**Self-propelled pallet stretch wrapper**

**Who and why**
- Small warehouses wrap pallets by hand, or carry them to a fixed machine. They need a battery machine that drives round a standing pallet and wraps it where it stands.
- We sell through dealers, who demonstrate, deliver and service it.

**The job**
- EUR pallets (EN 13698-1, 800 x 1,200 mm, 144 mm high) and loads of any outline from 800 x 800 mm, up to 2,200 mm high. No floor marks, no teaching of shapes.
- Film must bind load to pallet: lower edge 100 mm or less above the floor.
- Film reels: 76 mm core, 500 mm wide, up to 250 mm across and 16 kg.
- Stretch film to at least three times its length.
- Pull on the load settable from 50 to 80 N, for light cartons.
- 80 m/min on a clear, straight run.
- 60 pallets a charge, from a 230 V socket.
- One person walks it between pallets and sets it standing up.

**Limits**
- 1.5 m of free floor round the pallet.
- At most 2,000 mm long with a reel on, and 500 kg.
- 24 V on board; 1,050 W of rated drive power in all.
- Liftable from either side on 120 x 40 mm forks.
- Dry indoor floors, dusty, slopes to 2%.

**Safety**
- People walk nearby. It stops on touch, and presses a trapped leg with 400 N at most (EN 1525).
- Nobody's foot may be crushed under moving parts.

**Business**
- 200 a year.
- Works cost: 4,500 euros or less.
- We are a sheet-metal and welding shop with some machining. Tooling for this product: 5,000 euros in all. Labour: 40 hours a machine.

# The design

**1. What the floor and the film ask**

- Traction at 500 kg: rolling 98 N (2% of the weight), a 2% slope 98 N, film pull up to 95 N. Together 291 N.
- Front wheels: I take two fifths of the weight, 2,000 N. On an uneven floor one wheel may carry it all.
- Lift: carriage, trolley and reel weigh about 68 kg, or 670 N. With the sliders' friction I allow 1,100 N.

**2. Finding the way round any load**

A scanner with powered steering would need a steering motor, a controller and software. A wheel that feels the load needs only a spring, which suits the cost limit, so I steer mechanically.

- A spring turns the front wheels toward the load, and a feeler wheel on the same frame holds them off.
- The feeler stands 346 mm ahead of the kingpin and 773 mm to the side. Square beside the kingpin it would be at dead centre, where steering hardly changes its reach. Here it is 24 degrees away.
- The spring (6 mm wire, 43 coils, 4.8 N/mm) is stretched 171 mm straight ahead. 819 N x 78 mm = 64 N m, so the feeler presses with 64 / 0.346 = 185 N.
- Its tread is flat from 88 to 162 mm above the floor. It therefore runs on the pallet's boards, 100 to 144 mm up, and not into the fork openings.
- Steering turns 50 degrees each way. I estimate that a 700 mm load needs 43.
- A hydraulic damper brakes the swing when the feeler loses the load, and a 50 mm rubber buffer ends it.

**3. A kingpin that also carries wires**

With all the front load on one wheel, 180 mm off centre, the kingpin takes 2,000 N x 180 mm = 360 N m. At its 30 mm seat, bored 13 mm, that makes 141 MPa in S355, which yields at about 335 in a bar this thick. But the seat's shoulder is drawn sharp and the load changes sides, so it needs a fillet, and its fatigue is to be worked out. Two 6206 bearings, 83 mm between centres, take about 4.3 kN each. The tiller's leads pass down the bore, so steering only twists them.

**4. Driving, and stopping in the bumper's length**

Two wheel motors would need two controllers and two brakes. One bought transaxle with a differential needs one of each.

- It gives 38 N m at 115 rpm. On 250 mm wheels that is 304 N at 90 m/min, against 291 N needed.
- The mast stands near the rear axle, so its weight gives the driven wheels grip.
- The bumper is a 1.5 mm spring steel band with 216 mm free between it and the tiller's cheeks. A speed monitor trips at 53 m/min, from which I estimate a stop within 210 mm. With only 6 mm to spare, this is to be measured at 500 kg down a 2% slope, and the trip speed lowered if need be.
- Faster running is allowed only straight ahead, with an ultrasonic sensor seeing clear floor.

**5. Stretching film without dragging the load**

A film brake alone would put the whole stretching force, about 240 N, on the load and the traction: 98 + 98 + 240 = 436 N against 304. So two geared rollers stretch the film before it leaves the carriage.

- Gears of 64 and 19 teeth give a ratio of 3.37. The 58 mm rollers stand 25 mm apart, which lets a finger lead film through.
- The slow roller needs (240 - 35) N x 29 mm x 3.37 - (240 - 21) N x 29 mm = 13.7 N m. The 300 W motor, through a 12:24 chain, gives 16.6.
- At 505 rpm the fast roller feeds 92 m/min.
- A sprung dancer roller sets the motor's speed from the film's pull.
- The reel drags on a friction ring: 349 N x 25 mm x 0.3 = 2.6 N m.

**6. From below the pallet's top to 2.2 m**

- The carriage travels 1,948 mm. Between its limit switches the film, at its full width, covers 78 to 2,511 mm above the floor.
- A motor on the carriage would add over 6 kg to the moving mass and sit high. I put it at the mast's foot, with an 08B chain.
- 40 N m on a 30.5 mm sprocket radius gives 1,300 N, against 1,100. A spring-applied brake holds the carriage.
- Four acetal sliders run in two aluminium rails. They have 0.8 mm of float a side, because a welded mast is never quite parallel.
- At the bottom the carriage hangs 16 mm above the floor, so on its way down it could crush a foot. A sprung plate under the whole base, with 12 mm of travel, works two safety switches.

**7. Body, batteries and controls**

- An 8 mm deck carries everything. Two fork pockets, 152 x 52 mm inside, cross beneath it.
- For lifting, a sprung pin at the nose holds the steering 20 degrees left against the spring's 65 N m, as the feeler arm would otherwise lie in the forks' way. It drops 8 mm into a post on the steering frame; pulled up and turned, it stays out. It sits 25 degrees round to the left, as the post for a pin at the very front would stand in the feeler arm's flange. While it is in, no wrapping starts, as that needs the steering within 8 degrees of straight.
- The skirts cover the rear wheels only from ahead, and a foot could get under from beside or behind. Folded 3 mm guards stand there, 5 mm off the tyres, and come off after three screws each.
- Two 12 V, 120 Ah batteries hold 2.9 kWh. They stand on the deck, under the hood.
- Control gear sits behind the left door and the charger behind the right. The panel's centre is 1,462 mm high.

**8. Making it**

- *Frame, deck, mast, carriage:* S235, laser cut, folded or rolled, welded, powder coated. The mast is two folded 3 mm halves on a web, which leaves a slot for the trolley arms.
- *Covers:* 2 mm DC01. Flat and folded parts need no press tools.
- *Kingpin sleeve:* its bearing seats are bored after welding, which would pull them out of line.
- *Pins, axles, stubs:* turned bar. *Gears:* hobbed C45, with hardened teeth.
- *Rails:* sawn from an extrusion. Their die is the one forming tool special to the product; the rest is welding and drilling jigs.
- *Sliders, reel seat:* machined acetal, as 200 machines do not pay for moulds.
- *Bought:* transaxle, gear motors, wheels, bearings, chains, damper, steering pin, batteries, switches, PLC and screen.

**9. Assembly and service**

1. Weld and coat the frames; bore the sleeve.
2. Fit transaxle, rear wheels and their guards, and screw in the steering pin.
3. Press in the kingpin bearings, slide the steering frame up through them, then fit lever and damper.
4. Hook the steering spring on slack; a nut on its eye bolt draws it up by 105 mm. Fit the bumper.
5. Build the mast with rails, trolley and chain; bolt it to the deck. Add the control box.
6. Build the film carriage on the bench; screw it to the trolley.
7. Fit charger, batteries, housings and hood, then tiller and feeler.

The carriage's cables run in a drag chain from a bracket on the mast, 1,660 mm above the floor. The hood lifts off after two screws, with the tiller pushed forward. Opening the carriage gate swings the guide roller out, which opens the film's way.

**10. Check against the brief**

- Load outline and 800 mm minimum: to be tested; I estimate 97 mm between body and corners at 700 mm.
- Load height 2,200 mm: met, 2,511 against 2,344 with the pallet. Film's lower edge: not shown. It leaves the reel at 78 mm, but stretching narrows it, and over 22 mm a side would miss the 100 mm. The stretched width is to be measured; if it is too small, the reel and the rollers must sit lower.
- Reel: met; there is room for 280 mm across.
- Stretch: met by gearing, 3.37 times. The grip relies on film friction of about 0.7, so dusty film may slip: to be tested.
- Pull of 50 to 80 N: to be tested; I estimate 35 to 95.
- 80 m/min: met by gearing, 90. Short pallet sides will seldom let it get there, the price of safe stopping.
- 60 pallets: to be tested. 80% of the charge gives 38 Wh each, or about 1.7 minutes with all three motors at their rated 55 A.
- 230 V charging: met, by the built-in charger.
- Setting it standing up: met, by the panel's height of 1,462 mm. Walking it: to be tested. Against the steering spring, holding the wheels straight takes 64 N m / 0.93 m = 69 N at the lowered tiller.
- Free floor 1.5 m: to be tested. Straight alongside the load it takes 773 + 165 mm on the feeler's side and 362 + 125 mm on the reel's, 1,425 mm in all. If corners ask for over 1.5 m, the feeler arm must be shorter.
- Length: met with the tiller upright and the wheels straight, 1,777 mm with a 250 mm reel. Missed while it is walked: the lowered tiller makes it over 2,100 mm. A shorter tiller would bring the bumper nearer the walker's heels, so I ask the buyer whether the limit holds there too.
- Mass: estimated 435 kg, to be weighed.
- 24 V and 1,050 W: met, 500 + 250 + 300 W.
- Forks: met for their size and, with the steering pinned, for their path from either side. Unpinned, the feeler arm at rest crosses the front fork's path from the right, and from the left, forks longer than about 800 mm meet it too. Pinned 20 degrees left, the arm and its flange begin 892 mm ahead of the rear axle and the front pocket ends at 728, which leaves 164 mm. The length stays within the limit: 1,530 mm from rear axle to feeler wheel, and 406 mm back to a 250 mm reel, make 1,936 mm. Balance is to be tested, as I expect the centre of gravity almost over the rear fork. The rear wheels and the brake lever leave the rear pocket no room to move far enough aft. But both pockets are closed tubes: 12 mm of play over the 352 mm between them lets the machine rock by about 2 degrees, and not tip off.
- Dry, dusty floors: to be tested. 2% slope: to be tested too, as the sum leaves only 13 N at 500 kg, before the feeler wheel's drag.
- Stop on touch: missed at the feeler arm, the body's sides and the reel, which stands out 121 mm beyond the bumper's left side. Only the bumper and the foot guard sense anything. Contact strips must cover arm and sides and run ahead of the reel, and the arm must yield below 400 N while the machine stops; how is to be worked out. 400 N on a leg: to be tested; I estimate 300 N at the bumper.
- Feet: to be tested at all wheels and at the carriage. The carriage has its guard plate, which trips a switch within 4 of its 12 mm. At 83 mm/s the other 8 mm leave 0.1 s to stop; if that is too short, it must come down more slowly. The front wheels stand 155 mm inside the bumper's sides, whose band ends 50 mm up, and may need guards too. The rear wheels' guards end 20 mm above the floor, which is less than a shoe's toe is thick. At that height the tyre lies 130 - √(125² - 105²) = 62 mm inside the rear guard. They are to be tried on uneven floors, and with a toe that slants in under the rear plate, which ends 60 mm up.
- 200 a year: suits these processes.
- Works cost, tooling and 40 hours: not costed. Sprung steering, one transaxle and tool-free sheet parts serve them.
- Weak spot: there is no fall arrest. The carriage hangs on one chain, which breaks at about 16 times the 1,100 N allowed for lifting. A sprung catch must lock the trolley to the mast if the chain breaks, to be tested with a full reel.

**11. Unfelt touches and a carriage on one chain**

The model below has neither the strips and yielding arm nor the trolley catch yet. They hold up its release.

design.py (build123d, millimetres) builds the pieces and their assembly, and ends with product, the parts list, where each made piece names the folder of its shop programs. Its other words: bodies: what moves as one, the first standing still; joins: how the copies of a body hold; joints: a tree, each at 0 in the pose drawn; stops: copies that meet at the end of a range; loops: pins that close a linkage; couples: gears, screws, belts and cables; followers: pushed along until they touch; rolls: how it runs on the floor; springs: their two ends; cables: drawn only; order: each copy with the way it comes from, and how far; show: about six seconds of the product at work; along: threaded on before the wire is fixed; carries: the load of its use; yearly: how many are made in a year; spec: the ratings, loads, sizes and flows of such a product; drives: what moves each axis; tools: tool points with their payload. Part 1 of 6:

FILE: design.py
"""Self-propelled pallet stretch wrapper. x runs aft from the rear axle, the load stands on the +y side."""

import math

from build123d import *


# ---------------------------------------------------------------- sizes
CLEAR = {3: 3.4, 4: 4.5, 5: 5.5, 6: 6.6, 8: 9, 10: 11, 12: 13.5}  # holes that screws pass
PITCH = {3: 0.5, 4: 0.7, 5: 0.8, 6: 1, 8: 1.25, 10: 1.5, 12: 1.75, 16: 2, 20: 2.5}
CLINCH = {4: (5.4, 7.9, 2), 5: (6.4, 8.7, 2), 6: (8.7, 11, 4)}  # self-clinching nuts: hole, across, high
BEARINGS = {6201: (12, 18.4, 32, 10), 6003: (17, 22.8, 35, 10), 6204: (20, 28.6, 47, 14), 6206: (30, 40.2, 62, 16)}  # bore, inner ring, outside, width
SEAT, GRIP_FIT, SLIP = 0.01, 0.02, 0.02  # one ring of a bearing is tight, k6 on its shaft or N7 in its housing; the other slides
SHEET = 2  # covers
CABLE_HOLE, WIRE_HOLE = 30, 13


def grid(xs, ys):
    return [(x, y) for x in xs for y in ys]


def spread(centre, spots):
    return [(centre[0] + x, centre[1] + y) for x, y in spots]


def polar(radius, degrees, centre=(0, 0)):
    return centre[0] + radius * math.cos(math.radians(degrees)), centre[1] + radius * math.sin(math.radians(degrees))


def ring(diameter, count, start=0, centre=(0, 0)):
    return [polar(diameter / 2, start + 360 * k / count, centre) for k in range(count)]


# Chassis
HALF, TAIL, NOSE_X = 350, 125, -620  # half width, rear end, centre of the round nose
DECK, DECK_T, SKIRT_T = 268, 8, 6
INSIDE, UNDER = HALF - SKIRT_T, DECK - DECK_T
SKIRT_FRONT, SKIRT_LOW = -568, 20
ARCH, ARCH_R = (-8, 121), 140
POCKET_W, POCKET_H, POCKET_WALL, POCKET_X, POCKET_MITRE = 160, 60, 4, (-648, -296), 7
POCKET_LOW = UNDER - POCKET_H
FRONT_POCKET_HALF = 334
WHEEL_D, WHEEL_W, RIM_D, WHEEL_HUB = 250, 60, 176, 44
AXLE_Z, WHEEL_IN = WHEEL_D / 2, HALF - WHEEL_W
WHEEL_GUARD_T, WHEEL_GUARD_GAP, WHEEL_GUARD_FRONT, WHEEL_GUARD_IN, WHEEL_GUARD_TOP = 3, 5, -185, 250, 245  # beside and behind each rear wheel, as low as the skirts
WHEEL_GUARD_SCREWS = [(-170, 50), (-170, 220), (110, 230)]
SADDLE_Y, SADDLE_Z, SADDLE_T, SADDLE_BOLTS = 220, 160, 8, grid((-42, 42), (-16, 16))
TRACTION_X = -135  # axis of the traction motor
ENCODER_D, ENCODER_Y = 50, (70, 92)  # on the far end of the motor's shaft
RELEASE_Y, RELEASE_TOP, RELEASE_SWING = -251, 350, 45  # the brake's release lever stands behind the left door, and is pulled toward it
DECK_CABLES = [(-196, -60), (-835, 50)]  # to the transaxle, to the steering

# Hood and side housings
SEAM, SEAM_Z, SLOPE, SEAM_GAP = -380, 645, 8, 2
COVER_HALF, TROUGH_HALF, TROUGH_Z = 347, 150, 606
HOOD_END, HOUSING_FRONT = SEAM - SEAM_GAP, SEAM + SEAM_GAP
RIDGE_X, HOUSING_REAR, SHOULDER_Z, FOOT = 75, 120, 672, 30
HOUSING_W = COVER_HALF - TROUGH_HALF - 2 * SHEET - 1  # between the inner wall and the door
HOUSING_Y = TROUGH_HALF + SHEET + HOUSING_W / 2
HOUSING_SCREWS = grid((HOUSING_FRONT + 18, HOUSING_REAR - 18), (-60, 60))
TROUGH_TIP = round(SEAM - (SEAM_Z - TROUGH_Z) / math.tan(math.radians(SLOPE)), 1)
GRIP, GRIP_L, GRIP_H, GRIP_SCREWS = (-474, 482), 132, 38, 114
HOOD_SCREW_X, LUG_T, LUG_HOLE = -436, 5, 12
TRAY_END, TRAY_SCREWS, LEDGE_W, LEDGE_T = -190, (-330, -229), 20, 5
HINGE_REACH, HINGE_SIDE, HINGE_HEEL, HINGE_Z, HINGE_T, DOOR_SWING = 8, 6, 12, (320, 620), 3, 100
HINGE_GAP, HINGE_FLOAT = 1.6, 0.8  # between two lugs: a washer in the lower hinge, end play in the upper; and over a pin's clip
HINGE_GRIP = 2 * HINGE_T + HINGE_GAP + HINGE_FLOAT
DOOR_PIVOT = (HOUSING_REAR + HINGE_REACH, COVER_HALF - SHEET - HINGE_SIDE)
CHECK_DOOR, CHECK_DECK = (-122, 320), (-172, 328)  # lugs for a door's check wire: x and z, x and y
LATCH, LATCH_SCREWS, JAMB_T = (-317, 516), (-36, -70), 3


def top_z(x):
    """Height of the sloping top of hood and housings."""
    return SEAM_Z + (x - SEAM) * math.tan(math.radians(SLOPE))


# Batteries and control gear
BATTERY_L, BATTERY_W, BATTERY_H, BATTERY_POST = 407, 174, 208, 8
BATTERY_X, BATTERY_Y, BATTERY_Z = -594, 199, DECK + SHEET
TERMINALS = grid((175,), (-47, 47))
STRAP_X, STRAP_RODS, STRAP_T = -550, 194, 5
ROD_HOLES = [(STRAP_X, side * BATTERY_Y + y) for side, y in grid((-1, 1), (-STRAP_RODS / 2, STRAP_RODS / 2))]
STANDOFFS, STANDOFF_H, GEAR_PLATE_T = grid((-338, 78), (347, 618)), 12, 3
GEAR_FACE = -TROUGH_HALF - STANDOFF_H - GEAR_PLATE_T
BULKHEAD_CABLE = 540
WALL_CABLES = grid(range(-345, -200, 45), (300,))
DIN_Z, DIN_X, DIN_L, DIN_SCREWS = 565, -130, 400, (-180, 0, 180)
DIN_MODULES = {"Isolator": -309, "Battery fuses": -272, "Drive fuses": -235, "Terminal strip": -163, "Safety relay": -86, "PLC": 2}
DIN_HEIGHTS = {"Isolator": 84, "Battery fuses": 84, "Drive fuses": 84, "Terminal strip": 56, "Safety relay": 96, "PLC": 90}
WAY_PITCH = 15  # terminals for 16 to 35 mm2
WAYS = [WAY_PITCH * k for k in range(-3, 4)]  # two of the drive rail, four of 0 V, one of the control rail
DRIVERS, DRIVER_SCREWS = [(-180, 430), (-95, 430)], grid((-28, 28), (-54, 54))
CONTACTOR, CONTACTOR_SCREWS = (-262, 430), grid((0,), (-40, 40))
FUSE, FUSE_SCREWS = (-318, 430), grid((0,), (-52, 52))
GEAR_NUTS = {4: [*spread((DIN_X, DIN_Z), grid(DIN_SCREWS, (0,))), *(p for centre in DRIVERS for p in spread(centre, DRIVER_SCREWS))], 5: spread(CONTACTOR, CONTACTOR_SCREWS) + spread(FUSE, FUSE_SCREWS)}
BOARD, BOARD_W, BOARD_H, BOARD_T, BOARD_SCREWS = (25, 440), 110, 90, 1.6, grid((-50, 50), (-40, 40))
BOARD_TERMINALS = {"supply": (-30, 36), "PLC": (0, 36), "brake": (-33, -36), "lift brake": (-5, -36), "beacon": (23, -36)}
CONTROLLER, CONTROLLER_SCREWS = (-470, -48), grid((-68, 68), (-30, 30))
CHARGER, CHARGER_SCREWS, EARTH = (-85, 250), grid((-118, 118), (-45, 45)), (70, 290)

# Steering; its own frame has the kingpin on z and forward along -x
KINGPIN_X, LOCK = -775, 50  # the smallest load asks for 43 degrees; at 55 the bumper would meet the skirt
PARK_ANGLE, PARK_OUT, PARK_Z, PARK_H, PARK_GAP = 20, 24, 196, 28, 4  # a sprung pin at the nose holds the steering this far left, where the feeler arm clears the forks
PARK_SIDE = 25  # round the nose to the left, so that the pin's post stands clear of the feeler's flange
PARK_SPOT = polar(HALF + PARK_OUT, 180 + PARK_SIDE, (NOSE_X, 0))
KING_LOW, KING_HIGH, SLEEVE_D, SLEEVE_SPIGOT = 213, 312, 78, 74
KING_SEAT = BEARINGS[6206][2] - SEAT  # K7 holds outer rings that stand still
LEVER_Z, LEVER_T, LEVER_ARM, LEVER_W, LEVER_SEAT, LEVER_FLATS, LEVER_TURN = 316, 12, 80, 30, 28, 21, 10
STOP_R, STOP_D, STOP_RUBBER = 72, 25, 35  # left lock, which only a hand reaches
STOP_ANGLE = 90 + LEVER_TURN + LOCK + math.degrees(math.asin((LEVER_W + STOP_RUBBER) / 2 / STOP_R))
BUMP_D, BUMP_H, BUMP_Z, BUMP_STUD, BUMP_TUBE, BUMP_WALL, BUMP_R = 50, 40, 170, 20, 50, 5, 7.5  # right lock: let go at left lock, the damped steering takes 1.2 s and brings 5 J to a 100 J buffer
BUMP = (POCKET_X[0] + (POCKET_W + BUMP_TUBE) / 2, -60)  # the buffer's face; its post stands against the front pocket
LEVER_TOP, POST_D, POST_H, POST_SPIGOT = LEVER_Z + LEVER_T, 18, 66, 14
SPRING_POST, SPRING_Z = polar(LEVER_ARM, 90 + LEVER_TURN - LOCK, (KINGPIN_X, 0)), LEVER_TOP + POST_H / 2
STAND_X, STAND_T, STAND_W, STAND_TOP = -315, 20, 40, SPRING_Z + 22  # the spring goes on slack, and a nut draws its eye bolt through this stand
DRAW_X, DRAW_L, DRAW_EYE_D, DRAW_EYE_T, DRAW_HOOK = STAND_X - 24, 160, 25, 14, 1.4  # eye bolt DIN 444 M12, and how far the hook's wire lies ahead of the eye's middle
DAMPER_ARM, DAMPER_ANGLE, DAMPER_STAND, DAMPER_STAND_D = 90, -70, (-375, 0), 30  # the damper's pin on the lever's tail, and its other on the deck
DAMPER_D, DAMPER_TUBE, DAMPER_ROD_D, DAMPER_ROD = 28, 260, 8, 230  # 298 to 498 between its eyes, of which the steering uses 312 to 439
EYE_D, EYE_W, EYE_T, EYE_L, EYE_LIFT = 8, 16, 10, 19, 5
DAMPER_Z = LEVER_TOP + EYE_LIFT + EYE_T / 2
DAMPER_ENDS = [Vector(*p, DAMPER_Z) for p in (DAMPER_STAND, polar(DAMPER_ARM, DAMPER_ANGLE + LEVER_TURN - LOCK, (KINGPIN_X, 0)))]
CORNER_CAM, CORNER_THROW, CORNER_GAP, CORNER_BRACKET, CORNER_ANGLE = 48, 4, 4, 75, 210  # an eccentric tells the steering angle by its gap to a sensor, 0.9 to 7.1
LOBE_R, LOBE_HALF, LOBE_GAP, LOBE_ANGLE = 60, 15, 2.5, 20  # a lobe makes a safety switch while the steering is within 15 degrees of straight
BRACKET_T, BRACKET_SCREWS = 3, [(0, -16), (0, -32)]
GUARD_TOP, GUARD_T, GUARD_LOW, GUARD_WALL = 140, 8, 37, 3
GUARD_UNDER = GUARD_TOP - GUARD_T
KING_FOOT, KING_TOP = GUARD_UNDER - 6, LEVER_TOP + 31  # the tiller's leads go down through it
GUARD_HALF, GUARD_REAR, GUARD_FRONT, GUARD_R = 360, 340, 10, 245
BAND_LOW, BAND_H, BAND_T, BAND_CENTRE = 50, 80, 1.5, -230  # the band is thin enough to give way to a leg (EN 1525)
BAND_END, BAND_SCREWS = GUARD_REAR - GUARD_R, grid((28, 78), (68, 112))
FRONT_D, FRONT_W, FRONT_RIM, FRONT_IN, AXLE_D, AXLE_CHEEK = 180, 50, 140, 155, 30, 105
TILLER_X, TILLER_Z, TILLER_LOW, KNEE_Z, TILLER_LEAN, TILLER_TOP, TILLER_SWING = -310, 100, 60, 600, 35, 445, 60
TILLER_W, TILLER_D, TILLER_WALL, TILLER_R = 80, 30, 3, 5
CHEEK_IN, CHEEK_T, STOP_BAR_D = 44, 8, 16
TILLER_PLAY, BUSH_FLANGE = 1.5, 1  # end play between the welded cheeks
TILLER_BOSS_L = 2 * (CHEEK_IN - BUSH_FLANGE) - TILLER_PLAY
STOP_BAR = polar(TILLER_D / 2 + STOP_BAR_D / 2, 180 + TILLER_SWING, polar(40, 90 + TILLER_SWING, (TILLER_X, TILLER_Z)))
REST_D, REST_H, REST_Y, REST_Z, REST_GAP = 30, 20, 23, 175, 4  # the upright tiller rests on a rubber buffer, and stands this gap off the guard plate
REST_X, REST_W, REST_T = TILLER_X + TILLER_D / 2 + REST_H, 36, 10  # the buffer's stand
LOOP_D, LOOP_WALL, LOOP_R, LOOP_OUT, LOOP_IN, LOOP_H, LOOP_DROP = 16, 1.5, 30, 160, 125, 100, 12
HEAD_T, HEAD_SPIGOT, HEAD_BUTTONS, HEAD_SCREW, HEAD_TAP = 7, 22, (-19, 19), 13, 12
HEAD_EDGE, FACE_T, FACE_SCREWS, POST_SCREW = (TILLER_D / 2 + 4, TILLER_W / 2 + 5, 12), 1.5, (-33, 33), (-25, 260)  # half sizes and corner of the head; its button plate; a screw that shuts the post's draw hole
PIN_D, PIN_H, PIN_SPIGOT, SPRING_LUG, RETURN_X, RETURN_Y = 12, 30, 10, 25, -55, -30
TILLER_CABLE, LEAD_CLIP, CLIP_D = (0, TILLER_Z + 21), (-170, 14), 12  # the leads enter the post close to its pivot, from a clip under the guard plate
BUMPER_LEAD, BUMPER_CLIP_D = (115, 70), 7  # on the guard plate the bumper's lead turns here, to pass behind the right wheel
BUMPER_CLIPS = [(-15, BUMPER_LEAD[1] - LEAD_CLIP[1], 0), *((BUMPER_LEAD[0] + LEAD_CLIP[1], y, 90) for y in (130, 258))]  # screw and turn of its three clips
LOOK_Z, LOOK_W, LOOK_H, LOOK_D, LOOK_EAR, LOOK_SCREWS = 450, 36, 44, 15, 3, (-30, 30)  # a sensor on the post's front face looks over the bumper
ARM_ROOT, ARM_ANGLE, ARM_L, ARM_W, ARM_H, ARM_WALL = (-165, 45), 104, 750, 60, 40, 3  # the feeler leads the kingpin by 24 degrees; the body clears the load's corners by 97
ARM_BOLTS, ARM_FLANGE_T, ARM_BOSS = [(15, -45), (70, -45), (45, 45)], 8, 40
CRANK_X, CRANK_L, CRANK_ANGLE, CRANK_R = 335, 175, 15, 180  # outside the chassis the arm rises over its wheel
ARM_END, ARM_RISE = ARM_L + 40, CRANK_L * math.sin(math.radians(CRANK_ANGLE))
FEELER_D, FEELER_W, FEELER_Z, FEELER_EDGE = 330, 90, 125, 8  # the flat tread runs on the boards over a pallet's fork openings, 100 to 144 high (EN 13698-1)
FEELER = polar(ARM_L, ARM_ANGLE, ARM_ROOT)

# Mast and lift
MAST_FRONT, MAST_REAR, MAST_HALF, MAST_CORNER, MAST_T, MAST_TOP = -165, 115, 100, 25, 3, 2620
MAST_X, MAST_IN = (MAST_FRONT + MAST_REAR) / 2, MAST_HALF - MAST_T
FRONT_SLOT, MAST_FOOT_T = 55, 10
MAST_LOW = DECK + MAST_FOOT_T
FOOT_BOLTS, BRACE_X, BRACE_T, BRACE_BOLTS = grid((-90, 85), (-128, 128)), -90, 6, grid((-25, 25), (600,))
WEB_X, WEB_TOP = -12, 2480
HATCH_TOP, HATCH_BEYOND = 640, 11  # the lift motor goes in from the front, through a notch in the left half
COVER_LOW, MAST_COVER_SCREWS = 350, [(63, 400), *grid((-63, 63), range(680, 2600, 470))]
CAP_T, CAP_SCREWS = 6, grid((-91, 2), (2606,))
RAIL_X, RAIL_W, RAIL_D, RAIL_GROOVE, RAIL_BACK, RAIL_TOP = 62, 50, 34, 30, 12, 2590
RAIL_SCREWS, RAIL_HOLE = (490, 990, 1480, 1975, 2575), 7  # their holes in the mast are ISO 273 coarse
SLIDER_Z, SLIDER_H, SLIDER_D, SLIDER_PLAY, PEG_D, BAR_D = (383, 651), 60, 22, 0.2, 16, 20
SLIDER_FLOAT = 0.8  # a side, across the welded mast; the shims centre it
SLIDER_IN = MAST_IN - RAIL_BACK - SLIDER_FLOAT - SLIDER_D
BUFFER_Y, BUFFER_H = MAST_IN - RAIL_BACK - SLIDER_D / 2, 30
LIFT = MAST_TOP - CAP_T - BUFFER_H - SLIDER_Z[1] - SLIDER_H / 2
LIFT_LOW = MAST_LOW + BUFFER_H - SLIDER_Z[0] + SLIDER_H / 2  # there the film's edge is 73 above the floor, half way down a 144 pallet
CHAIN_08B, CHAIN_06B = (12.7, 8.5, 7.75, 11.8, 17), (9.525, 6.35, 5.72, 8.2, 13)  # ISO 606: pitch, roller, inner width, plate height, overall width
CHAIN_X, DRIVE_Z, LIFT_TEETH, LIFT_LINKS = 20, 340, 15, 356
IDLER_Z = DRIVE_Z + (LIFT_LINKS - LIFT_TEETH) / 2 * CHAIN_08B[0]
GEARBOX_SCREWS = ring(75, 4, 45)  # size 40 worm gearbox
FORK_TOP, FORK_IN, FORK_W, FORK_T, FORK_BOLTS = 2586, 32, 60, 4, (-16, 16)  # it can be drawn up by 21
FORK_LOW = IDLER_Z - FORK_TOP - 16
TROLLEY_OUT, TROLLEY_T, TROLLEY_ARM_T, ANCHOR_H, COMB_T, COMB_L = 36.5, 8, 6, 80, 6, 42
ANCHOR_Z = DRIVE_Z + 14 * CHAIN_08B[0]
ARM_PLAY, STRIP_D = 2, 18  # each trolley arm runs in a 10 mm slot, 86 from the chain (ISO 13857 asks 80)
REAR_SLOT, STRIP_HALF = TROLLEY_OUT + ARM_PLAY, TROLLEY_OUT - TROLLEY_ARM_T - ARM_PLAY
KEEPER_X, KEEPER_Y = 31, 21.4  # two screws, driven from the rear, lie 0.2 behind the chain and keep it on the comb
KEEPERS = grid((KEEPER_Y,), (ANCHOR_Z - CHAIN_08B[0], ANCHOR_Z + CHAIN_08B[0]))
LIMITS = grid((TROLLEY_OUT + TROLLEY_T / 2,), (ANCHOR_Z + LIFT_LOW - 35, ANCHOR_Z + LIFT + 30))  # they trip 5 and 10 before the buffers
MOUNT_SCREWS = grid((-112, 112), (420, 626))
GUIDE_X, GUIDE_Z, GUIDE_L, GUIDE_W, MAST_CABLE_Z = -40, 1150, 960, 44, 1740  # way of the carriage's cables
GUIDE_SCREWS = (-440, 0, 440)
LOOP_Y, DRAG_D, DRAG_LOW, DRAG_ENDS, DRAG_SCREWS = 128, 24, 365, (1660, 480), grid((0,), (-20, 20))  # their drag chain; heights of its brackets on mast and carriage
BEACON = (-105, -50)
WINDOW, WINDOW_W, WINDOW_H, WINDOW_T, WINDOW_SCREWS, RECEIVER_W, RECEIVER_H = (-22, 2292), 140, 104, 4, (-52, 52), 76, 80

# Control box; its own frame has x across, y up and z out of the mast
BOX_Z, BOX_W, BOX_H, BOX_D, BOX_LIP, FASCIA_T, FASCIA_EDGE = 1462, 284, 452, 73, 20, 1.5, 3
BOX_SCREWS, BOX_CABLE = grid((-85, 40), (-190, 190)), (-50, -60)
FASCIA_SCREWS = grid((-131, 131), (-205, 0, 205))
SCREEN_Y, SCREEN_W, SCREEN_H, SCREEN_CUT, SCREEN_SCREWS = 110, 244, 160, (216, 132), grid((-90, 90), (-73, 73))
BUTTON_X, BUTTON_Y, STOP_Y = 52, (-26, -90, -144), -182
BUTTONS = {"Yellow": (BUTTON_X, BUTTON_Y[0]), "Blue": (BUTTON_X, BUTTON_Y[1]), "Red": (BUTTON_X, BUTTON_Y[2]), "Green": (-BUTTON_X, BUTTON_Y[2])}
GAUGE, SELECTOR = (-BUTTON_X, BUTTON_Y[0]), (-BUTTON_X, BUTTON_Y[1])
PANEL_HOLE, GAUGE_HOLE = 22.3, 52.3  # IEC 60947-5-1 buttons, 52 mm gauge

# Film carriage, 45 above the foot of its travel. Seen from above, the film runs anticlockwise off the reel, clockwise round the guide idler, and past the fast roller
# to the slow one. It doubles back in an S, clockwise round the slow roller and anticlockwise round the fast, and wraps each by over 200 degrees;
# then it goes anticlockwise round the dancer and clockwise round the exit idler.
BACK_X, BACK_T, CAR_REAR, CAR_LEFT, CAR_RIGHT = 160, 3, 354, -212, 150
BASE_Z, HEAD_Z, CAR_T, LID_TOP = 90, 650, 6, 756  # top of the base plate, underside of the head plate
HEAD_TOP, BASE_LOW = HEAD_Z + CAR_T, BASE_Z - CAR_T
BACK_SCREWS = grid((175,), (-185, -70, 10, 120))
LID_SCREW_X, LID_SCREW_Y = 257, 125
MODULE, FAST_TEETH, SLOW_TEETH, GEAR_Z, GEAR_W, GEAR_HUB, STUB_TOP = 2, 19, 64, 664, 18, 28, 704
FAST, MESH_ANGLE = (284, -120), 103
SLOW = polar(MODULE * (FAST_TEETH + SLOW_TEETH) / 2, MESH_ANGLE, FAST)  # 25 between the rollers lets a finger lead the film through
MOTOR_TEETH, ROLLER_TEETH, CHAIN_SPAN, MOTOR_ANGLE, STRETCH_CHAIN_Z = 12, 24, 93.3, 131, 697  # the motor drives the slow roller; 38 links are taut at 93.5
MOTOR, MOTOR_SCREWS = polar(CHAIN_SPAN, MOTOR_ANGLE, SLOW), ring(52, 4, 45)
MOTOR_SLIDE = 3  # each way along y, to set the chain's slack
ROLLER_D, TUBE_D, TUBE_WALL, TUBE_SEAT, TUBE_L, PLUG_L, GEAR_BORE = 58, 50, 3, 44.6, 516, 20, 15
ROLLER_Z = (BASE_Z + HEAD_Z) / 2
ROLLER_FLOAT, PLUG_FIT = 0.8, 0.05  # end float of every roller's upper bearing; the stubs are pressed in, H7/s6, and hold 50 N m at the least
HOUSING_H, HOUSING_SPIGOT, BEARING_SCREWS = 14, 34, ring(48, 3, 90)
GUIDE_IDLER, EXIT_IDLER, IDLER_D, IDLER_L = (239, -180), (240, 124), 38, 520  # the guide idler swings out with the gate
DANCER, DANCER_ARM, DANCER_REST, DANCER_SWING = (296, 122), 70, -70, 30
DANCER_LOW, DANCER_SPAN, DANCER_T, CAM_Z, CAM_T, CAM_FLATS, CAM_TAIL, TAIL_ANGLE = 91, 545, 6, 687, 10, 8, 40, -135
DANCER_W, DANCER_STOP_R, DOWEL_D = 24, 45, 8
DANCER_STOPS = [polar((DANCER_W + DOWEL_D) / 2, a + side * 90, polar(DANCER_STOP_R, a, DANCER)) for a, side in ((DANCER_REST, 1), (DANCER_REST - DANCER_SWING, -1))]
DANCER_ANCHOR, SENSOR_R, SENSOR_REACH, SENSOR_ANGLE = (334, 0), 46, 19, -62
GATE_X, GATE_LEFT, GATE_EDGE, GATE_GAP, ROD_D = 350, -208, 268, 7, 12
GATE_CREASE, GATE_TUCK, GATE_HOLES = 295, 10, {8: (308, 140), 5: (326, 140)}
GUSSET_T, GUSSET_SPAN = 6, 530
GATE_PIVOT, LATCH_ROD, GATE_LOCK = (GATE_X - 12, 128), (GATE_X - SHEET - ROD_D / 2, -140), (-105, 510)
GATE_STOP, GATE_SENSOR = (GATE_PIVOT[0] - 17, GATE_PIVOT[1] - 14), (336, -174)
REEL, CORE_D, REEL_SEAT_Z, CONE_Z, CONE_TOP = (281, -362), 75, 100, 405, 474  # 76 mm film core, reels to 280 across
RIB_D, RIB_COUNT, RIB_LAND, RIB_R = 78, 3, 1, 10  # tapered ribs bite into the core under the reel's weight
FOOT_PINS = [(194, -192), (194, 100), (336, 82), (328, -228), (REEL[0], -296)]  # they stand on the guard, and slide up through the base plate
FOOT_Z, FOOT_T, FOOT_TRAVEL, FOOT_PIN_D, CLIP_T = 61, 3, 12, 8, 0.7
FOOT_SWITCHES, FOOT_SWITCH_L, PLUNGER_D, PLUNGER_OUT = [(200, -165), (280, 20)], 35, 6, FOOT_TRAVEL + 1  # wherever the guard is pressed, one trips within 4 of its travel
FILM_LOW, FILM_W = REEL_SEAT_Z + 18, 500
REEL_HUB_H, REEL_HUB_SCREWS, REEL_HUB_TAP, BRAKE_PINS, SEAT_ROOF, SEAT_TOP = 34, ring(47, 3, 90), 14, ring(42, 2), 156, 176
SEAT_PIN_Z, CONE_SCREW_Z, DRAG_T = SEAT_ROOF + 9, CONE_Z + 18, 5
FRICTION_RING, DRAG_DISC_D = (57, 43, 3), 58  # outside, bore, height
PHOTOCELL, JUNCTION, JUNCTION_SCREWS, CAR_CABLE = (187, 610), (82, 330), grid((0,), (-48, 48)), (105, 545)
HEAD_CABLE = (178, 82)

# Springs: wire, outside diameter, active coils, free length
HOOK_GAP = 0.2  # between a post and the last coil
STEERING_SPRING, RETURN_SPRING, DANCER_SPRING = (6, 46, 43, 269), (4, 29, 36, 190), (2.2, 18, 28, 66)  # the first steers with 64 N m straight ahead, and 31 at right lock
BRAKE_SPRING, FOOT_SPRING = (3.5, 36, 3, 47.5), (1, 16, 3, 28)  # the first drags with 2.6 N m: 21 N on a full reel, from which the slow roller holds 240 N at a friction of 0.7
STEERING_ENDS = [Vector(x, SPRING_POST[1], SPRING_Z) for x in (SPRING_POST[0] + POST_D / 2 + HOOK_GAP, DRAW_X - DRAW_HOOK)]  # at the lever's post, and in the eye bolt
RETURN_ENDS = [Vector(x, RETURN_Y + PIN_H / 2, GUARD_TOP + SPRING_LUG) for x in (TILLER_X + TILLER_D / 2 + SPRING_LUG, RETURN_X)]
DANCER_ENDS = [Vector(*p, CAM_Z - PIN_H / 2) for p in (polar(CAM_TAIL, TAIL_ANGLE, DANCER), DANCER_ANCHOR)]
STEERING_FITTED = STEERING_ENDS[1].X - STEERING_ENDS[0].X
RETURN_FITTED, DANCER_FITTED = ((b - a).length - PIN_D - 2 * HOOK_GAP for a, b in (RETURN_ENDS, DANCER_ENDS))
BRAKE_Z = BASE_Z + REEL_HUB_H + FRICTION_RING[2]
BRAKE_FITTED, FOOT_FITTED = SEAT_ROOF - BRAKE_Z - DRAG_T, BASE_LOW - FOOT_Z - FOOT_T


# ---------------------------------------------------------------- features
CUT = Mode.SUBTRACT


def run(points, closed=False):
    """Edges from point to point; a third number rounds that corner."""
    spots, marks = [Vector(*p[:2]) for p in points], []
    for k, (p, here) in enumerate(zip(points, spots)):
        if len(p) < 3 or not p[2]:
            marks.append([here])
            continue
        back, on = (spots[k - 1] - here).normalized(), (spots[(k + 1) % len(spots)] - here).normalized()
        half = math.acos(back.dot(on)) / 2
        leg = p[2] / math.tan(half)
        marks.append([here + back * leg, here + (back + on).normalized() * (p[2] / math.sin(half) - p[2]), here + on * leg])
    edges = []
    for mark, following in zip(marks, marks[1:] + [marks[0] if closed else None]):
        if len(mark) == 3:
            edges.append(Edge.make_three_point_arc(*mark))
        if following and (following[0] - mark[-1]).length > 1e-6:
            edges.append(Edge.make_line(mark[-1], following[0]))
    return edges


def outline(*points):
    return Face(Wire(run(points, closed=True)))


def rectangle(x0, x1, y0, y1, r=0):
    return outline((x0, y0, r), (x1, y0, r), (x1, y1, r), (x0, y1, r))


def mirrored(*points):
    """A half outline on +y, followed by its mirror image."""
    return [*points, *((p[0], -p[1], *p[2:]) for p in points[::-1])]


def folded(t, *points):
    """Section of a sheet of thickness t that lies to the left of the points. Inner bend radius: a corner's third number, or t."""
    spots, near, far = [Vector(*p[:2]) for p in points], [], []
    ways = [(b - a).normalized() for a, b in zip(spots, spots[1:])]
    for p, here, before, after in zip(points, spots, ways[:1] + ways, ways + ways[-1:]):
        turn, r = before.cross(after).Z, p[2] if len(p) > 2 else t
        across = here + Vector(0, 0, 1).cross(before + after) * (t / (1 + before.dot(after)))
        radii = (0, 0) if abs(turn) < 1e-9 else (r + t, r) if turn > 0 else (r, r + t)
        near.append((here.X, here.Y, radii[0]))
        far.append((across.X, across.Y, radii[1]))
    return outline(*near, *far[::-1])


def pad(face, start, end, plane=Plane.XY, mode=Mode.ADD):
    """Extrudes a sketch from start to end along the plane's normal."""
    extrude(plane.offset(start) * face, amount=end - start, dir=plane.z_dir, mode=mode)


def bosses(d, spots, start, end, plane=Plane.XY, mode=Mode.ADD):
    with BuildSketch(plane.offset(start)) as circles:
        with Locations(*spots):
            Circle(d / 2)
    extrude(circles.sketch, amount=end - start, dir=plane.z_dir, mode=mode)


def holes(d, spots, start=-20, end=20, plane=Plane.XY):
    bosses(d, spots, start, end, plane, CUT)


def block(x0, x1, y0, y1, z0, z1, r=0, mode=Mode.ADD):
    pad(rectangle(x0, x1, y0, y1, r), z0, z1, mode=mode)


def turned(*profile, mode=Mode.ADD):
    """Revolves (diameter, z) points about z; a third number chamfers that corner."""
    spots, points = [Vector(p[0] / 2, p[1]) for p in profile], []
    for k, (p, here) in enumerate(zip(profile, spots)):
        points += [here + (spots[j % len(spots)] - here).normalized() * p[2] for j in (k - 1, k + 1)] if len(p) > 2 else [here]
    revolve(Plane.XZ * outline(*((p.X, p.Y) for p in points)), Axis.Z, mode=mode)


def relief(thread, shoulder):
    """Corners of the groove in which a thread runs out, under a shoulder."""
    root, start = round(thread - 1.5 * PITCH[thread], 1), shoulder - 2 * PITCH[thread]
    return [(thread, start), (root, start), (root, shoulder)]


def bearing_seat(size):
    """Bore and depth that a housing gives it."""
    return BEARINGS[size][2] - GRIP_FIT, BEARINGS[size][3]


def hexagon(across, start, end, mode=Mode.ADD):
    pad(outline(*ring(across / math.cos(math.pi / 6), 6)), start, end, mode=mode)


def keyway(width, reach, start, end):
    """DIN 6885 keyway in a hub, toward +x."""
    block(0, reach, -width / 2, width / 2, start, end, mode=CUT)


def keyseat(width, length, z, floor):
    """DIN 6885 seat in a shaft, open toward +x."""
    pad(rectangle(-width / 2, width / 2, z - length / 2, z + length / 2, width / 2), floor, floor + 2 * width, Plane.YZ, CUT)


def pitch_radius(chain, teeth):
    return chain[0] / 2 / math.sin(math.pi / teeth)


MIDDLE = [(0, 0)]


# ---------------------------------------------------------------- chassis
def make_deck():
    with BuildPart() as deck:
        pad(outline(*mirrored((TAIL, INSIDE), (NOSE_X - INSIDE, INSIDE, INSIDE))), 0, DECK_T)
        holes(SLEEVE_SPIGOT + 0.4, [(KINGPIN_X, 0)])
        holes(CLEAR[12], FOOT_BOLTS)
        holes(CABLE_HOLE, DECK_CABLES)
        holes(8, ROD_HOLES)
        holes(6, [(x, side * HOUSING_Y + y) for side in (-1, 1) for x, y in HOUSING_SCREWS])
        holes(5, [*spread(CONTROLLER, CONTROLLER_SCREWS), *spread(CHARGER, CHARGER_SCREWS), EARTH])
        holes(5, [polar(CORNER_BRACKET - y, angle, (KINGPIN_X, 0)) for angle in (CORNER_ANGLE, LOBE_ANGLE) for _, y in BRACKET_SCREWS])
        block(TRACTION_X - 12, TRACTION_X + 12, RELEASE_Y - RELEASE_SWING, RELEASE_Y + 12, 0, DECK_T, 12, CUT)
    return deck.part


def make_skirt():
    with BuildPart() as skirt:
        with BuildSketch():
            add(outline((SKIRT_FRONT, SKIRT_LOW, 5), (-124, SKIRT_LOW, 5), (-124, 180), (TAIL, 180), (TAIL, DECK), (SKIRT_FRONT, DECK)))
            with Locations(ARCH):
                Circle(ARCH_R, mode=CUT)
            with Locations((POCKET_X[1], POCKET_LOW + POCKET_H / 2)):
                RectangleRounded(POCKET_W - 2 * POCKET_WALL, POCKET_H - 2 * POCKET_WALL, 2, mode=CUT)
        extrude(amount=SKIRT_T)
        holes(6, WHEEL_GUARD_SCREWS)
    return skirt.part


def make_nose_band():
    with BuildPart() as band:
        with BuildSketch():
            Circle(HALF)
            Circle(INSIDE, mode=CUT)
            half_angle = math.degrees(math.acos((NOSE_X - POCKET_X[0] + POCKET_W / 2 + 2) / INSIDE))
            add(outline((0, 0), *(polar(2 * HALF, 180 + a) for a in (-half_angle, 0, half_angle))), mode=Mode.INTERSECT)
        extrude(amount=DECK - POCKET_LOW)
    return band.part


def box_tube(w, h, wall, r, start, end, mitres=(0, 0)):
    """Hollow section along z; each end may be mitred across w."""
    pad(rectangle(-w / 2, w / 2, -h / 2, h / 2, r), start - w, end + w)
    pad(rectangle(wall - w / 2, w / 2 - wall, wall - h / 2, h / 2 - wall, r - wall), start - w, end + w, mode=CUT)
    for z, mitre, keep in zip((start, end), mitres, (Keep.TOP, Keep.BOTTOM)):
        split(bisect_by=Plane((0, 0, z), z_dir=(-math.sin(math.radians(mitre)), 0, math.cos(math.radians(mitre)))), keep=keep)


def make_rear_pocket():
    with BuildPart() as pocket:
        box_tube(POCKET_W, POCKET_H, POCKET_WALL, 6, -INSIDE, INSIDE)
    return pocket.part


def make_front_pocket():
    with BuildPart() as pocket:
        box_tube(POCKET_W, POCKET_H, POCKET_WALL, 6, -FRONT_POCKET_HALF, FRONT_POCKET_HALF, (-POCKET_MITRE, POCKET_MITRE))
    return pocket.part


def make_rear_plate():
    with BuildPart() as plate:
        pad(outline((10 - WHEEL_IN, 60, 20), (WHEEL_IN - 10, 60, 20), (WHEEL_IN - 10, UNDER), (10 - WHEEL_IN, UNDER)), 0, SKIRT_T)
    return plate.part


def make_wheel_guard(side):
    rear, out = WHEEL_D / 2 + WHEEL_GUARD_GAP, HALF + WHEEL_GUARD_GAP
    points = [(WHEEL_GUARD_FRONT, out), (rear, out), (rear, WHEEL_GUARD_IN)]
    with BuildPart() as guard:
        pad(folded(WHEEL_GUARD_T, *[(x, side * y) for x, y in points][::side]), SKIRT_LOW, WHEEL_GUARD_TOP)
        holes(CLEAR[6], WHEEL_GUARD_SCREWS, -2 * HALF, 2 * HALF, Plane.XZ)
    return guard.part


def make_pin_lug():  # its back fits the round nose
    with BuildPart() as lug:
        block(-18, PARK_OUT + 16, -18, 18, 0, PARK_H, 6)
        holes(2 * HALF, [(PARK_OUT + HALF, 0)], -1, PARK_H + 1)
        holes(20, MIDDLE, 0, PARK_H)
    return lug.part


def make_pin_post():  # its hole leaves the 12 mm pin 1 a side
    height = PARK_Z - PARK_GAP - GUARD_TOP
    with BuildPart() as post:
        bosses(30, MIDDLE, 0, height)
        holes(14, MIDDLE, height - 14, height)
    return post.part


def make_saddle():
    with BuildPart() as saddle:
        pad(folded(SADDLE_T, (-75, UNDER - SADDLE_Z), (-75, 0, 10), (75, 0, 10), (75, UNDER - SADDLE_Z)), -30, 30, Plane.XZ)
        holes(8, SADDLE_BOLTS)
    return saddle.part


def make_kingpin_sleeve(stock=0):  # its seats are bored after welding
    seat, width = KING_SEAT - 2 * stock, BEARINGS[6206][3]
    height, shoulder = KING_HIGH - KING_LOW, DECK - KING_LOW
    with BuildPart() as sleeve:
        turned((seat, 0, 0.5 + stock), (SLEEVE_SPIGOT, 0, 1), (SLEEVE_SPIGOT, shoulder), (SLEEVE_D, shoulder), (SLEEVE_D, height, 1), (seat, height, 0.5 + stock),
               (seat, height - width), (56, height - width), (56, width), (seat, width))
    return sleeve.part


def make_buffer_post():
    with BuildPart() as post:
        box_tube(BUMP_TUBE, BUMP_TUBE, BUMP_WALL, BUMP_R, BUMP_Z - BUMP_D / 2, UNDER)
        holes(CLEAR[10], [(0, BUMP_Z)], -BUMP_TUBE, 0, Plane.XZ)
    return post.part


def make_spacer(outside, bore, length):
    """Turned sleeves, rings and heavy washers."""
    with BuildPart() as spacer:
        turned((bore, 0), (outside, 0, 0.3), (outside, length, 0.3), (bore, length))
    return spacer.part


def make_bar(d, length):
    with BuildPart() as bar:
        bosses(d, MIDDLE, 0, length)
    return bar.part


def hook_post(d, foot, height):
    """Corners of a post with a groove for a spring's hook."""
    middle, groove, half = foot + height / 2, d * 2 / 3, d / 6 + 1
    return [(d, foot), (d, middle - half), (groove, middle - half), (groove, middle + half), (d, middle + half), (d, foot + height, 0.5), (0, foot + height)]


def make_spring_stand():
    with BuildPart() as stand:
        block(0, STAND_T, -STAND_W / 2, STAND_W / 2, DECK, STAND_TOP)
        holes(CLEAR[12], [(0, SPRING_Z)], 0, STAND_T, Plane.YZ)
    return stand.part


def clip_end(wall):
    """Corners of an 8 mm pin's end, with a groove for a DIN 6799 size 6 clip that ends at wall."""
    return [(8, wall - CLIP_T - 0.05), (6, wall - CLIP_T - 0.05), (6, wall), (8, wall), (8, wall + 4, 0.5), (0, wall + 4)]


EYE_CLIP = EYE_LIFT + EYE_T + 0.3  # an eye floats a little under its clip


def eye_pin():
    """Corners of a collar, and of the pin for a damper's eye on it."""
    return [(POST_D, 0), (POST_D, EYE_LIFT, 0.5), (EYE_D, EYE_LIFT), *clip_end(EYE_CLIP + CLIP_T)]


def make_damper_stand():
    with BuildPart() as stand:
        turned((0, DECK - LEVER_TOP), (DAMPER_STAND_D, DECK - LEVER_TOP, 1), (DAMPER_STAND_D, 0, 1), *eye_pin())
    return stand.part


def make_damper_pin():  # its spigot is plug welded
    with BuildPart() as pin:
        turned((0, -LEVER_T), (POST_SPIGOT, -LEVER_T, 0.5), (POST_SPIGOT, 0), *eye_pin())
    return pin.part


def make_cover_lug():
    with BuildPart() as lug:
        pad(outline((-15, 0), (15, 0), (15, 22, 8), (-15, 22, 8)), 0, LUG_T)
        holes(5, [(0, LUG_HOLE)])
    return lug.part


def make_battery_tray():
    half = BATTERY_L / 2 + SHEET + 1
    with BuildPart() as tray:
        pad(folded(SHEET, (-half, 30), (-half, 0, 1.6), (half, 0, 1.6), (half, 30)), -BATTERY_W / 2, BATTERY_W / 2, Plane.XZ)
    return tray.part


def make_battery_strap():
    with BuildPart() as strap:
        block(-18, 18, -STRAP_RODS / 2 - 13, STRAP_RODS / 2 + 13, 0, STRAP_T, 8)
        holes(CLEAR[8], grid((0,), (-STRAP_RODS / 2, STRAP_RODS / 2)))
    return strap.part


# ---------------------------------------------------------------- hood and housings
TOP_PLANE = Plane(Pos(SEAM, 0, SEAM_Z) * Rot(0, -SLOPE, 0))
GRIP_CUT = (GRIP_L - 32, GRIP_H - 10)


def make_hood_wall():
    nose, r = NOSE_X - COVER_HALF, COVER_HALF - SHEET
    with BuildPart() as wall:
        pad(folded(SHEET, (HOOD_END, COVER_HALF), (nose, COVER_HALF, r), (nose, -COVER_HALF, r), (HOOD_END, -COVER_HALF)), DECK, top_z(0))
        split(bisect_by=TOP_PLANE.offset(-SHEET), keep=Keep.BOTTOM)
        with BuildSketch(Plane.XZ):
            with Locations(GRIP):
                SlotOverall(*GRIP_CUT)
                with GridLocations(GRIP_SCREWS, 0, 2, 1):
                    Circle(CLEAR[4] / 2)
            with Locations((HOOD_SCREW_X, DECK + LUG_HOLE)):
                Circle(CLEAR[5] / 2)
        extrude(amount=HALF, both=True, mode=CUT)
    return wall.part


def make_hood_top():
    along = lambda x: (x - SEAM) / math.cos(math.radians(SLOPE))
    with BuildPart() as top:
        with BuildSketch():
            with Locations((along(NOSE_X), 0)):
                Ellipse(along(SEAM + COVER_HALF), COVER_HALF)
            add(rectangle(along(NOSE_X), 200, -HALF, HALF), mode=CUT)
            add(rectangle(along(NOSE_X), along(HOOD_END), -COVER_HALF, COVER_HALF))
            add(rectangle(along(TROUGH_TIP) - 0.3, 0, -TROUGH_HALF - SHEET, TROUGH_HALF + SHEET), mode=CUT)
        extrude(amount=SHEET)
    return top.part


def make_trough_cheek():
    with BuildPart() as cheek:
        pad(outline((TROUGH_TIP, TROUGH_Z - 8), (HOOD_END, TROUGH_Z - 8), (HOOD_END, top_z(HOOD_END)), (TROUGH_TIP, TROUGH_Z)), 0, SHEET)
    return cheek.part


def make_trough_floor():
    with BuildPart() as floor:
        block(TROUGH_TIP, HOOD_END, -TROUGH_HALF, TROUGH_HALF, 0, SHEET)
    return floor.part


def make_housing_shell():
    with BuildPart() as shell:
        pad(folded(SHEET, (HOUSING_REAR - FOOT, DECK), (HOUSING_REAR, DECK), (HOUSING_REAR, SHOULDER_Z), (RIDGE_X, top_z(RIDGE_X)), (HOUSING_FRONT, top_z(HOUSING_FRONT))),
            -HOUSING_W / 2, HOUSING_W / 2, Plane.XZ)
        holes(CLEAR[6], HOUSING_SCREWS[2:], DECK, DECK + SHEET)
    return shell.part


def make_bulkhead():
    with BuildPart() as bulkhead:
        pad(folded(SHEET, (HOUSING_FRONT, top_z(HOUSING_FRONT) - SHEET - 0.02), (HOUSING_FRONT, DECK), (HOUSING_FRONT + FOOT, DECK)), -HOUSING_W / 2, HOUSING_W / 2, Plane.XZ)
        holes(CLEAR[6], HOUSING_SCREWS[:2], DECK, DECK + SHEET)
        holes(CABLE_HOLE, [(0, BULKHEAD_CABLE)], HOUSING_FRONT, HOUSING_FRONT + SHEET, Plane.YZ)
    return bulkhead.part


def make_inner_wall():
    with BuildPart() as wall:
        pad(outline((HOUSING_FRONT, DECK), (HOUSING_REAR, DECK, 4), (HOUSING_REAR, SHOULDER_Z, 4), (RIDGE_X, top_z(RIDGE_X), 4), (HOUSING_FRONT, top_z(HOUSING_FRONT))), 0, SHEET)
        holes(CABLE_HOLE, WALL_CABLES)
        holes(8.7, STANDOFFS)  # for M6 clinch standoffs
        with BuildSketch():  # vents
            with Locations((-280, 500)):
                with GridLocations(0, 16, 1, 6):
                    SlotOverall(90, 6)
        extrude(amount=SHEET, mode=CUT)
    return wall.part


def make_ledge():
    with BuildPart() as ledge:
        block(HOUSING_FRONT + 6, TRAY_END - 8, -LEDGE_W / 2, LEDGE_W / 2, 0, LEDGE_T, 2)
        holes(5, grid(TRAY_SCREWS, (0,)))
    return ledge.part


def make_centre_tray():
    with BuildPart() as tray:
        pad(folded(SHEET, (TRAY_END, -25), (TRAY_END, 0), (HOUSING_FRONT, 0)), 0.5 - TROUGH_HALF, TROUGH_HALF - 0.5, Plane.XZ)
        holes(CLEAR[5], grid(TRAY_SCREWS, (LEDGE_W / 2 - TROUGH_HALF, TROUGH_HALF - LEDGE_W / 2)))
    return tray.part


def make_jamb():
    with BuildPart() as jamb:
        pad(outline((0, 0), (25, 0, 4), (25, 360, 4), (0, 360)), 0, JAMB_T)
    return jamb.part


def make_side_door():
    with BuildPart() as door:
        pad(outline((HOUSING_FRONT, DECK + 2, 2), (HOUSING_REAR, DECK + 2, 2), (HOUSING_REAR, SHOULDER_Z, 4), (RIDGE_X, top_z(RIDGE_X), 4), (HOUSING_FRONT, top_z(HOUSING_FRONT), 2)), 0, SHEET)
        for z in HINGE_Z:  # leaves for the hinge lugs
            block(HOUSING_REAR - 10, DOOR_PIVOT[0] + HINGE_SIDE, z - 12, z + HINGE_T + 12, 0, SHEET, 3)
        holes(20.3, [LATCH])
        holes(CLEAR[4], [(LATCH[0], LATCH[1] + z) for z in LATCH_SCREWS])
    return door.part


def make_door_rib():
    with BuildPart() as rib:
        pad(folded(SHEET, (-18, 14), (-18, 0), (18, 0), (18, 14)), -200, 200, Plane.YZ)
    return rib.part


def make_hinge_lug():
    r = HINGE_SIDE - 0.5
    with BuildPart() as lug:
        pad(outline((-HINGE_REACH, r - 0.5), (-HINGE_REACH, -r), (r, -r, r), (r, r, r), (-r, r)), 0, HINGE_T)
        holes(6.3, MIDDLE)
    return lug.part


def make_door_lug():  # its heel meets the housing when the door is wide open
    heel = polar(HINGE_HEEL, DOOR_SWING - 180 + math.degrees(math.acos(HINGE_REACH / HINGE_HEEL)))
    with BuildPart() as lug:
        pad(outline((-HINGE_SIDE, HINGE_SIDE), (-HINGE_SIDE, -HINGE_SIDE, HINGE_SIDE), heel, (HINGE_SIDE, HINGE_SIDE)), 0, HINGE_T)
        holes(6.3, MIDDLE)
    return lug.part


def make_hinge_pin():
    groove = -HINGE_GRIP
    with BuildPart() as pin:
        turned((0, 2), (10, 2, 0.4), (10, 0), (6, 0), (6, groove), (5, groove), (5, groove - 0.75), (6, groove - 0.75), (6, groove - 3, 0.5), (0, groove - 3))  # DIN 6799 size 5
    return pin.part


def make_gear_plate():
    with BuildPart() as plate:
        block(STANDOFFS[0][0] - 12, STANDOFFS[-1][0] + 12, STANDOFFS[0][1] - 12, STANDOFFS[-1][1] + 12, 0, GEAR_PLATE_T, 6)
        holes(CLEAR[6], STANDOFFS)
        for d, spots in GEAR_NUTS.items():
            holes(CLINCH[d][0], spots)
        holes(4.2, spread(BOARD, BOARD_SCREWS))  # for M3 clinch standoffs
    return plate.part


def make_relay_board():
    with BuildPart() as board:
        block(-BOARD_W / 2, BOARD_W / 2, -BOARD_H / 2, BOARD_H / 2, 0, BOARD_T)
        holes(3.2, BOARD_SCREWS)
    return board.part


# ---------------------------------------------------------------- steering
def arm_spots(spots):
    """From the feeler arm's frame to the steering's."""
    return [polar(v, ARM_ANGLE + 90, polar(u, ARM_ANGLE, ARM_ROOT)) for u, v in spots]


def make_guard_plate():
    side, rear, bay = GUARD_HALF - GUARD_WALL, GUARD_REAR - GUARD_WALL, FRONT_IN - 7
    with BuildPart() as plate:
        pad(outline(*mirrored((rear, side, GUARD_R - GUARD_WALL), (GUARD_FRONT, side), (GUARD_FRONT, side - 20, 10), (152, 200, 20), (135, bay, 10), (-215, bay, 30), (TILLER_X + TILLER_D / 2 + REST_GAP, 60, 8))), 0, GUARD_T)
        holes(40.4, MIDDLE)
        holes(CLEAR[8], arm_spots(ARM_BOLTS))
        holes(5, [LEAD_CLIP, *(clip[:2] for clip in BUMPER_CLIPS)])
    return plate.part


def make_striker():
    with BuildPart() as striker:
        box_tube(BUMP_TUBE, BUMP_TUBE, BUMP_WALL, BUMP_R, GUARD_TOP, BUMP_Z + BUMP_D / 2)
    return striker.part


def make_guard_wall():
    r = GUARD_R - GUARD_WALL
    with BuildPart() as wall:
        pad(folded(GUARD_WALL, (GUARD_FRONT, -GUARD_HALF), (GUARD_REAR, -GUARD_HALF, r), (GUARD_REAR, GUARD_HALF, r), (GUARD_FRONT, GUARD_HALF)), GUARD_LOW, GUARD_TOP)
        holes(CLINCH[6][0], BAND_SCREWS, -GUARD_HALF, GUARD_HALF, Plane.XZ)
    return wall.part


def make_guard_rim():
    with BuildPart() as rim:
        pad(folded(26, (BAND_END, -GUARD_HALF - 4), (GUARD_REAR + 4, -GUARD_HALF - 4, GUARD_R - 22), (GUARD_REAR + 4, GUARD_HALF + 4, GUARD_R - 22), (BAND_END, GUARD_HALF + 4)), 0, 6)
    return rim.part


def hoop(inside, t, end):
    nose = BAND_CENTRE - inside - t
    return folded(t, (end, inside + t), (nose, inside + t, inside), (nose, -inside - t, inside), (end, -inside - t))

def make_bumper_band():
    with BuildPart() as band:
        pad(hoop(GUARD_HALF, BAND_T, BAND_END), BAND_LOW, BAND_LOW + BAND_H)
        holes(CLEAR[6], BAND_SCREWS, -2 * GUARD_HALF, 2 * GUARD_HALF, Plane.XZ)
    return band.part


def make_holding_plate():
    with BuildPart() as plate:
        block(GUARD_FRONT, BAND_END, BAND_LOW, BAND_LOW + BAND_H, 0, GUARD_WALL, 5)
        holes(CLEAR[6], BAND_SCREWS)
    return plate.part


def make_axle_cheek():
    with BuildPart() as cheek:
        pad(outline((-75, GUARD_UNDER), (-24, 58, 20), (24, 58, 20), (75, GUARD_UNDER)), 0, CHEEK_T)
        holes(AXLE_D + 0.3, [(0, FRONT_D / 2)])
    return cheek.part


def make_front_axle():
    seat, end = BEARINGS[6204][0] - SLIP, FRONT_IN + FRONT_W - 0.5
    half = [(seat, end, 0.8), (seat, FRONT_IN), (27, FRONT_IN), (27, FRONT_IN - 6), (AXLE_D, FRONT_IN - 8)]
    with BuildPart() as axle:
        turned((0, end), *half, *((p[0], -p[1], *p[2:]) for p in half[::-1]), (0, -end))
        holes(8, MIDDLE, end - 20, end)
        holes(8, MIDDLE, -end, 20 - end)
    return axle.part


def make_kingpin():
    seat, neck = BEARINGS[6206][0] - SLIP, LEVER_TOP - 1
    with BuildPart() as pin:
        turned((0, KING_FOOT), (40, KING_FOOT, 1), (40, GUARD_TOP), (54, GUARD_TOP), (54, GUARD_TOP + 12, 1), (39, GUARD_TOP + 12), (39, KING_LOW), (seat, KING_LOW),
               (seat, KING_HIGH + 1), (LEVER_SEAT, KING_HIGH + 3), (LEVER_SEAT, neck, 0.5), (20, neck), (20, KING_TOP, 1.5), (0, KING_TOP))
        holes(WIRE_HOLE, MIDDLE, KING_FOOT, KING_TOP)
        for side in (-1, 1):
            block(side * LEVER_FLATS / 2, side * 20, -20, 20, LEVER_Z - 0.5, neck, mode=CUT)
    return pin.part


def make_steering_lever():  # an arm for the spring, a tail for the damper, the eccentric and the lobe
    with BuildPart() as lever:
        with BuildSketch():
            Circle(LOBE_R)
            add(outline((0, 0), *(polar(2 * LOBE_R, LOBE_ANGLE - LEVER_TURN + a) for a in (-LOBE_HALF, LOBE_HALF))), mode=Mode.INTERSECT)
            with Locations(polar(CORNER_THROW, CORNER_ANGLE - 90 - LEVER_TURN)):
                Circle(CORNER_CAM)
            for reach, angle in ((LEVER_ARM, 90), (DAMPER_ARM, DAMPER_ANGLE)):
                with Locations(polar(reach / 2, angle)):
                    SlotCenterToCenter(reach, LEVER_W, rotation=angle)
            with BuildSketch(mode=Mode.PRIVATE) as double_d:
                Circle(LEVER_SEAT / 2 + 0.15)
                Rectangle(LEVER_FLATS + 0.2, 40, mode=Mode.INTERSECT)
            add(double_d.sketch, mode=CUT)
        extrude(amount=LEVER_T)
        holes(POST_SPIGOT + 0.2, [(0, LEVER_ARM), polar(DAMPER_ARM, DAMPER_ANGLE)])
    return lever.part


def make_spring_post(d, height, spigot, length):  # its spigot is plug welded
    with BuildPart() as post:
        turned((0, -length), (spigot, -length, 0.5), (spigot, 0), *hook_post(d, 0, height))
    return post.part
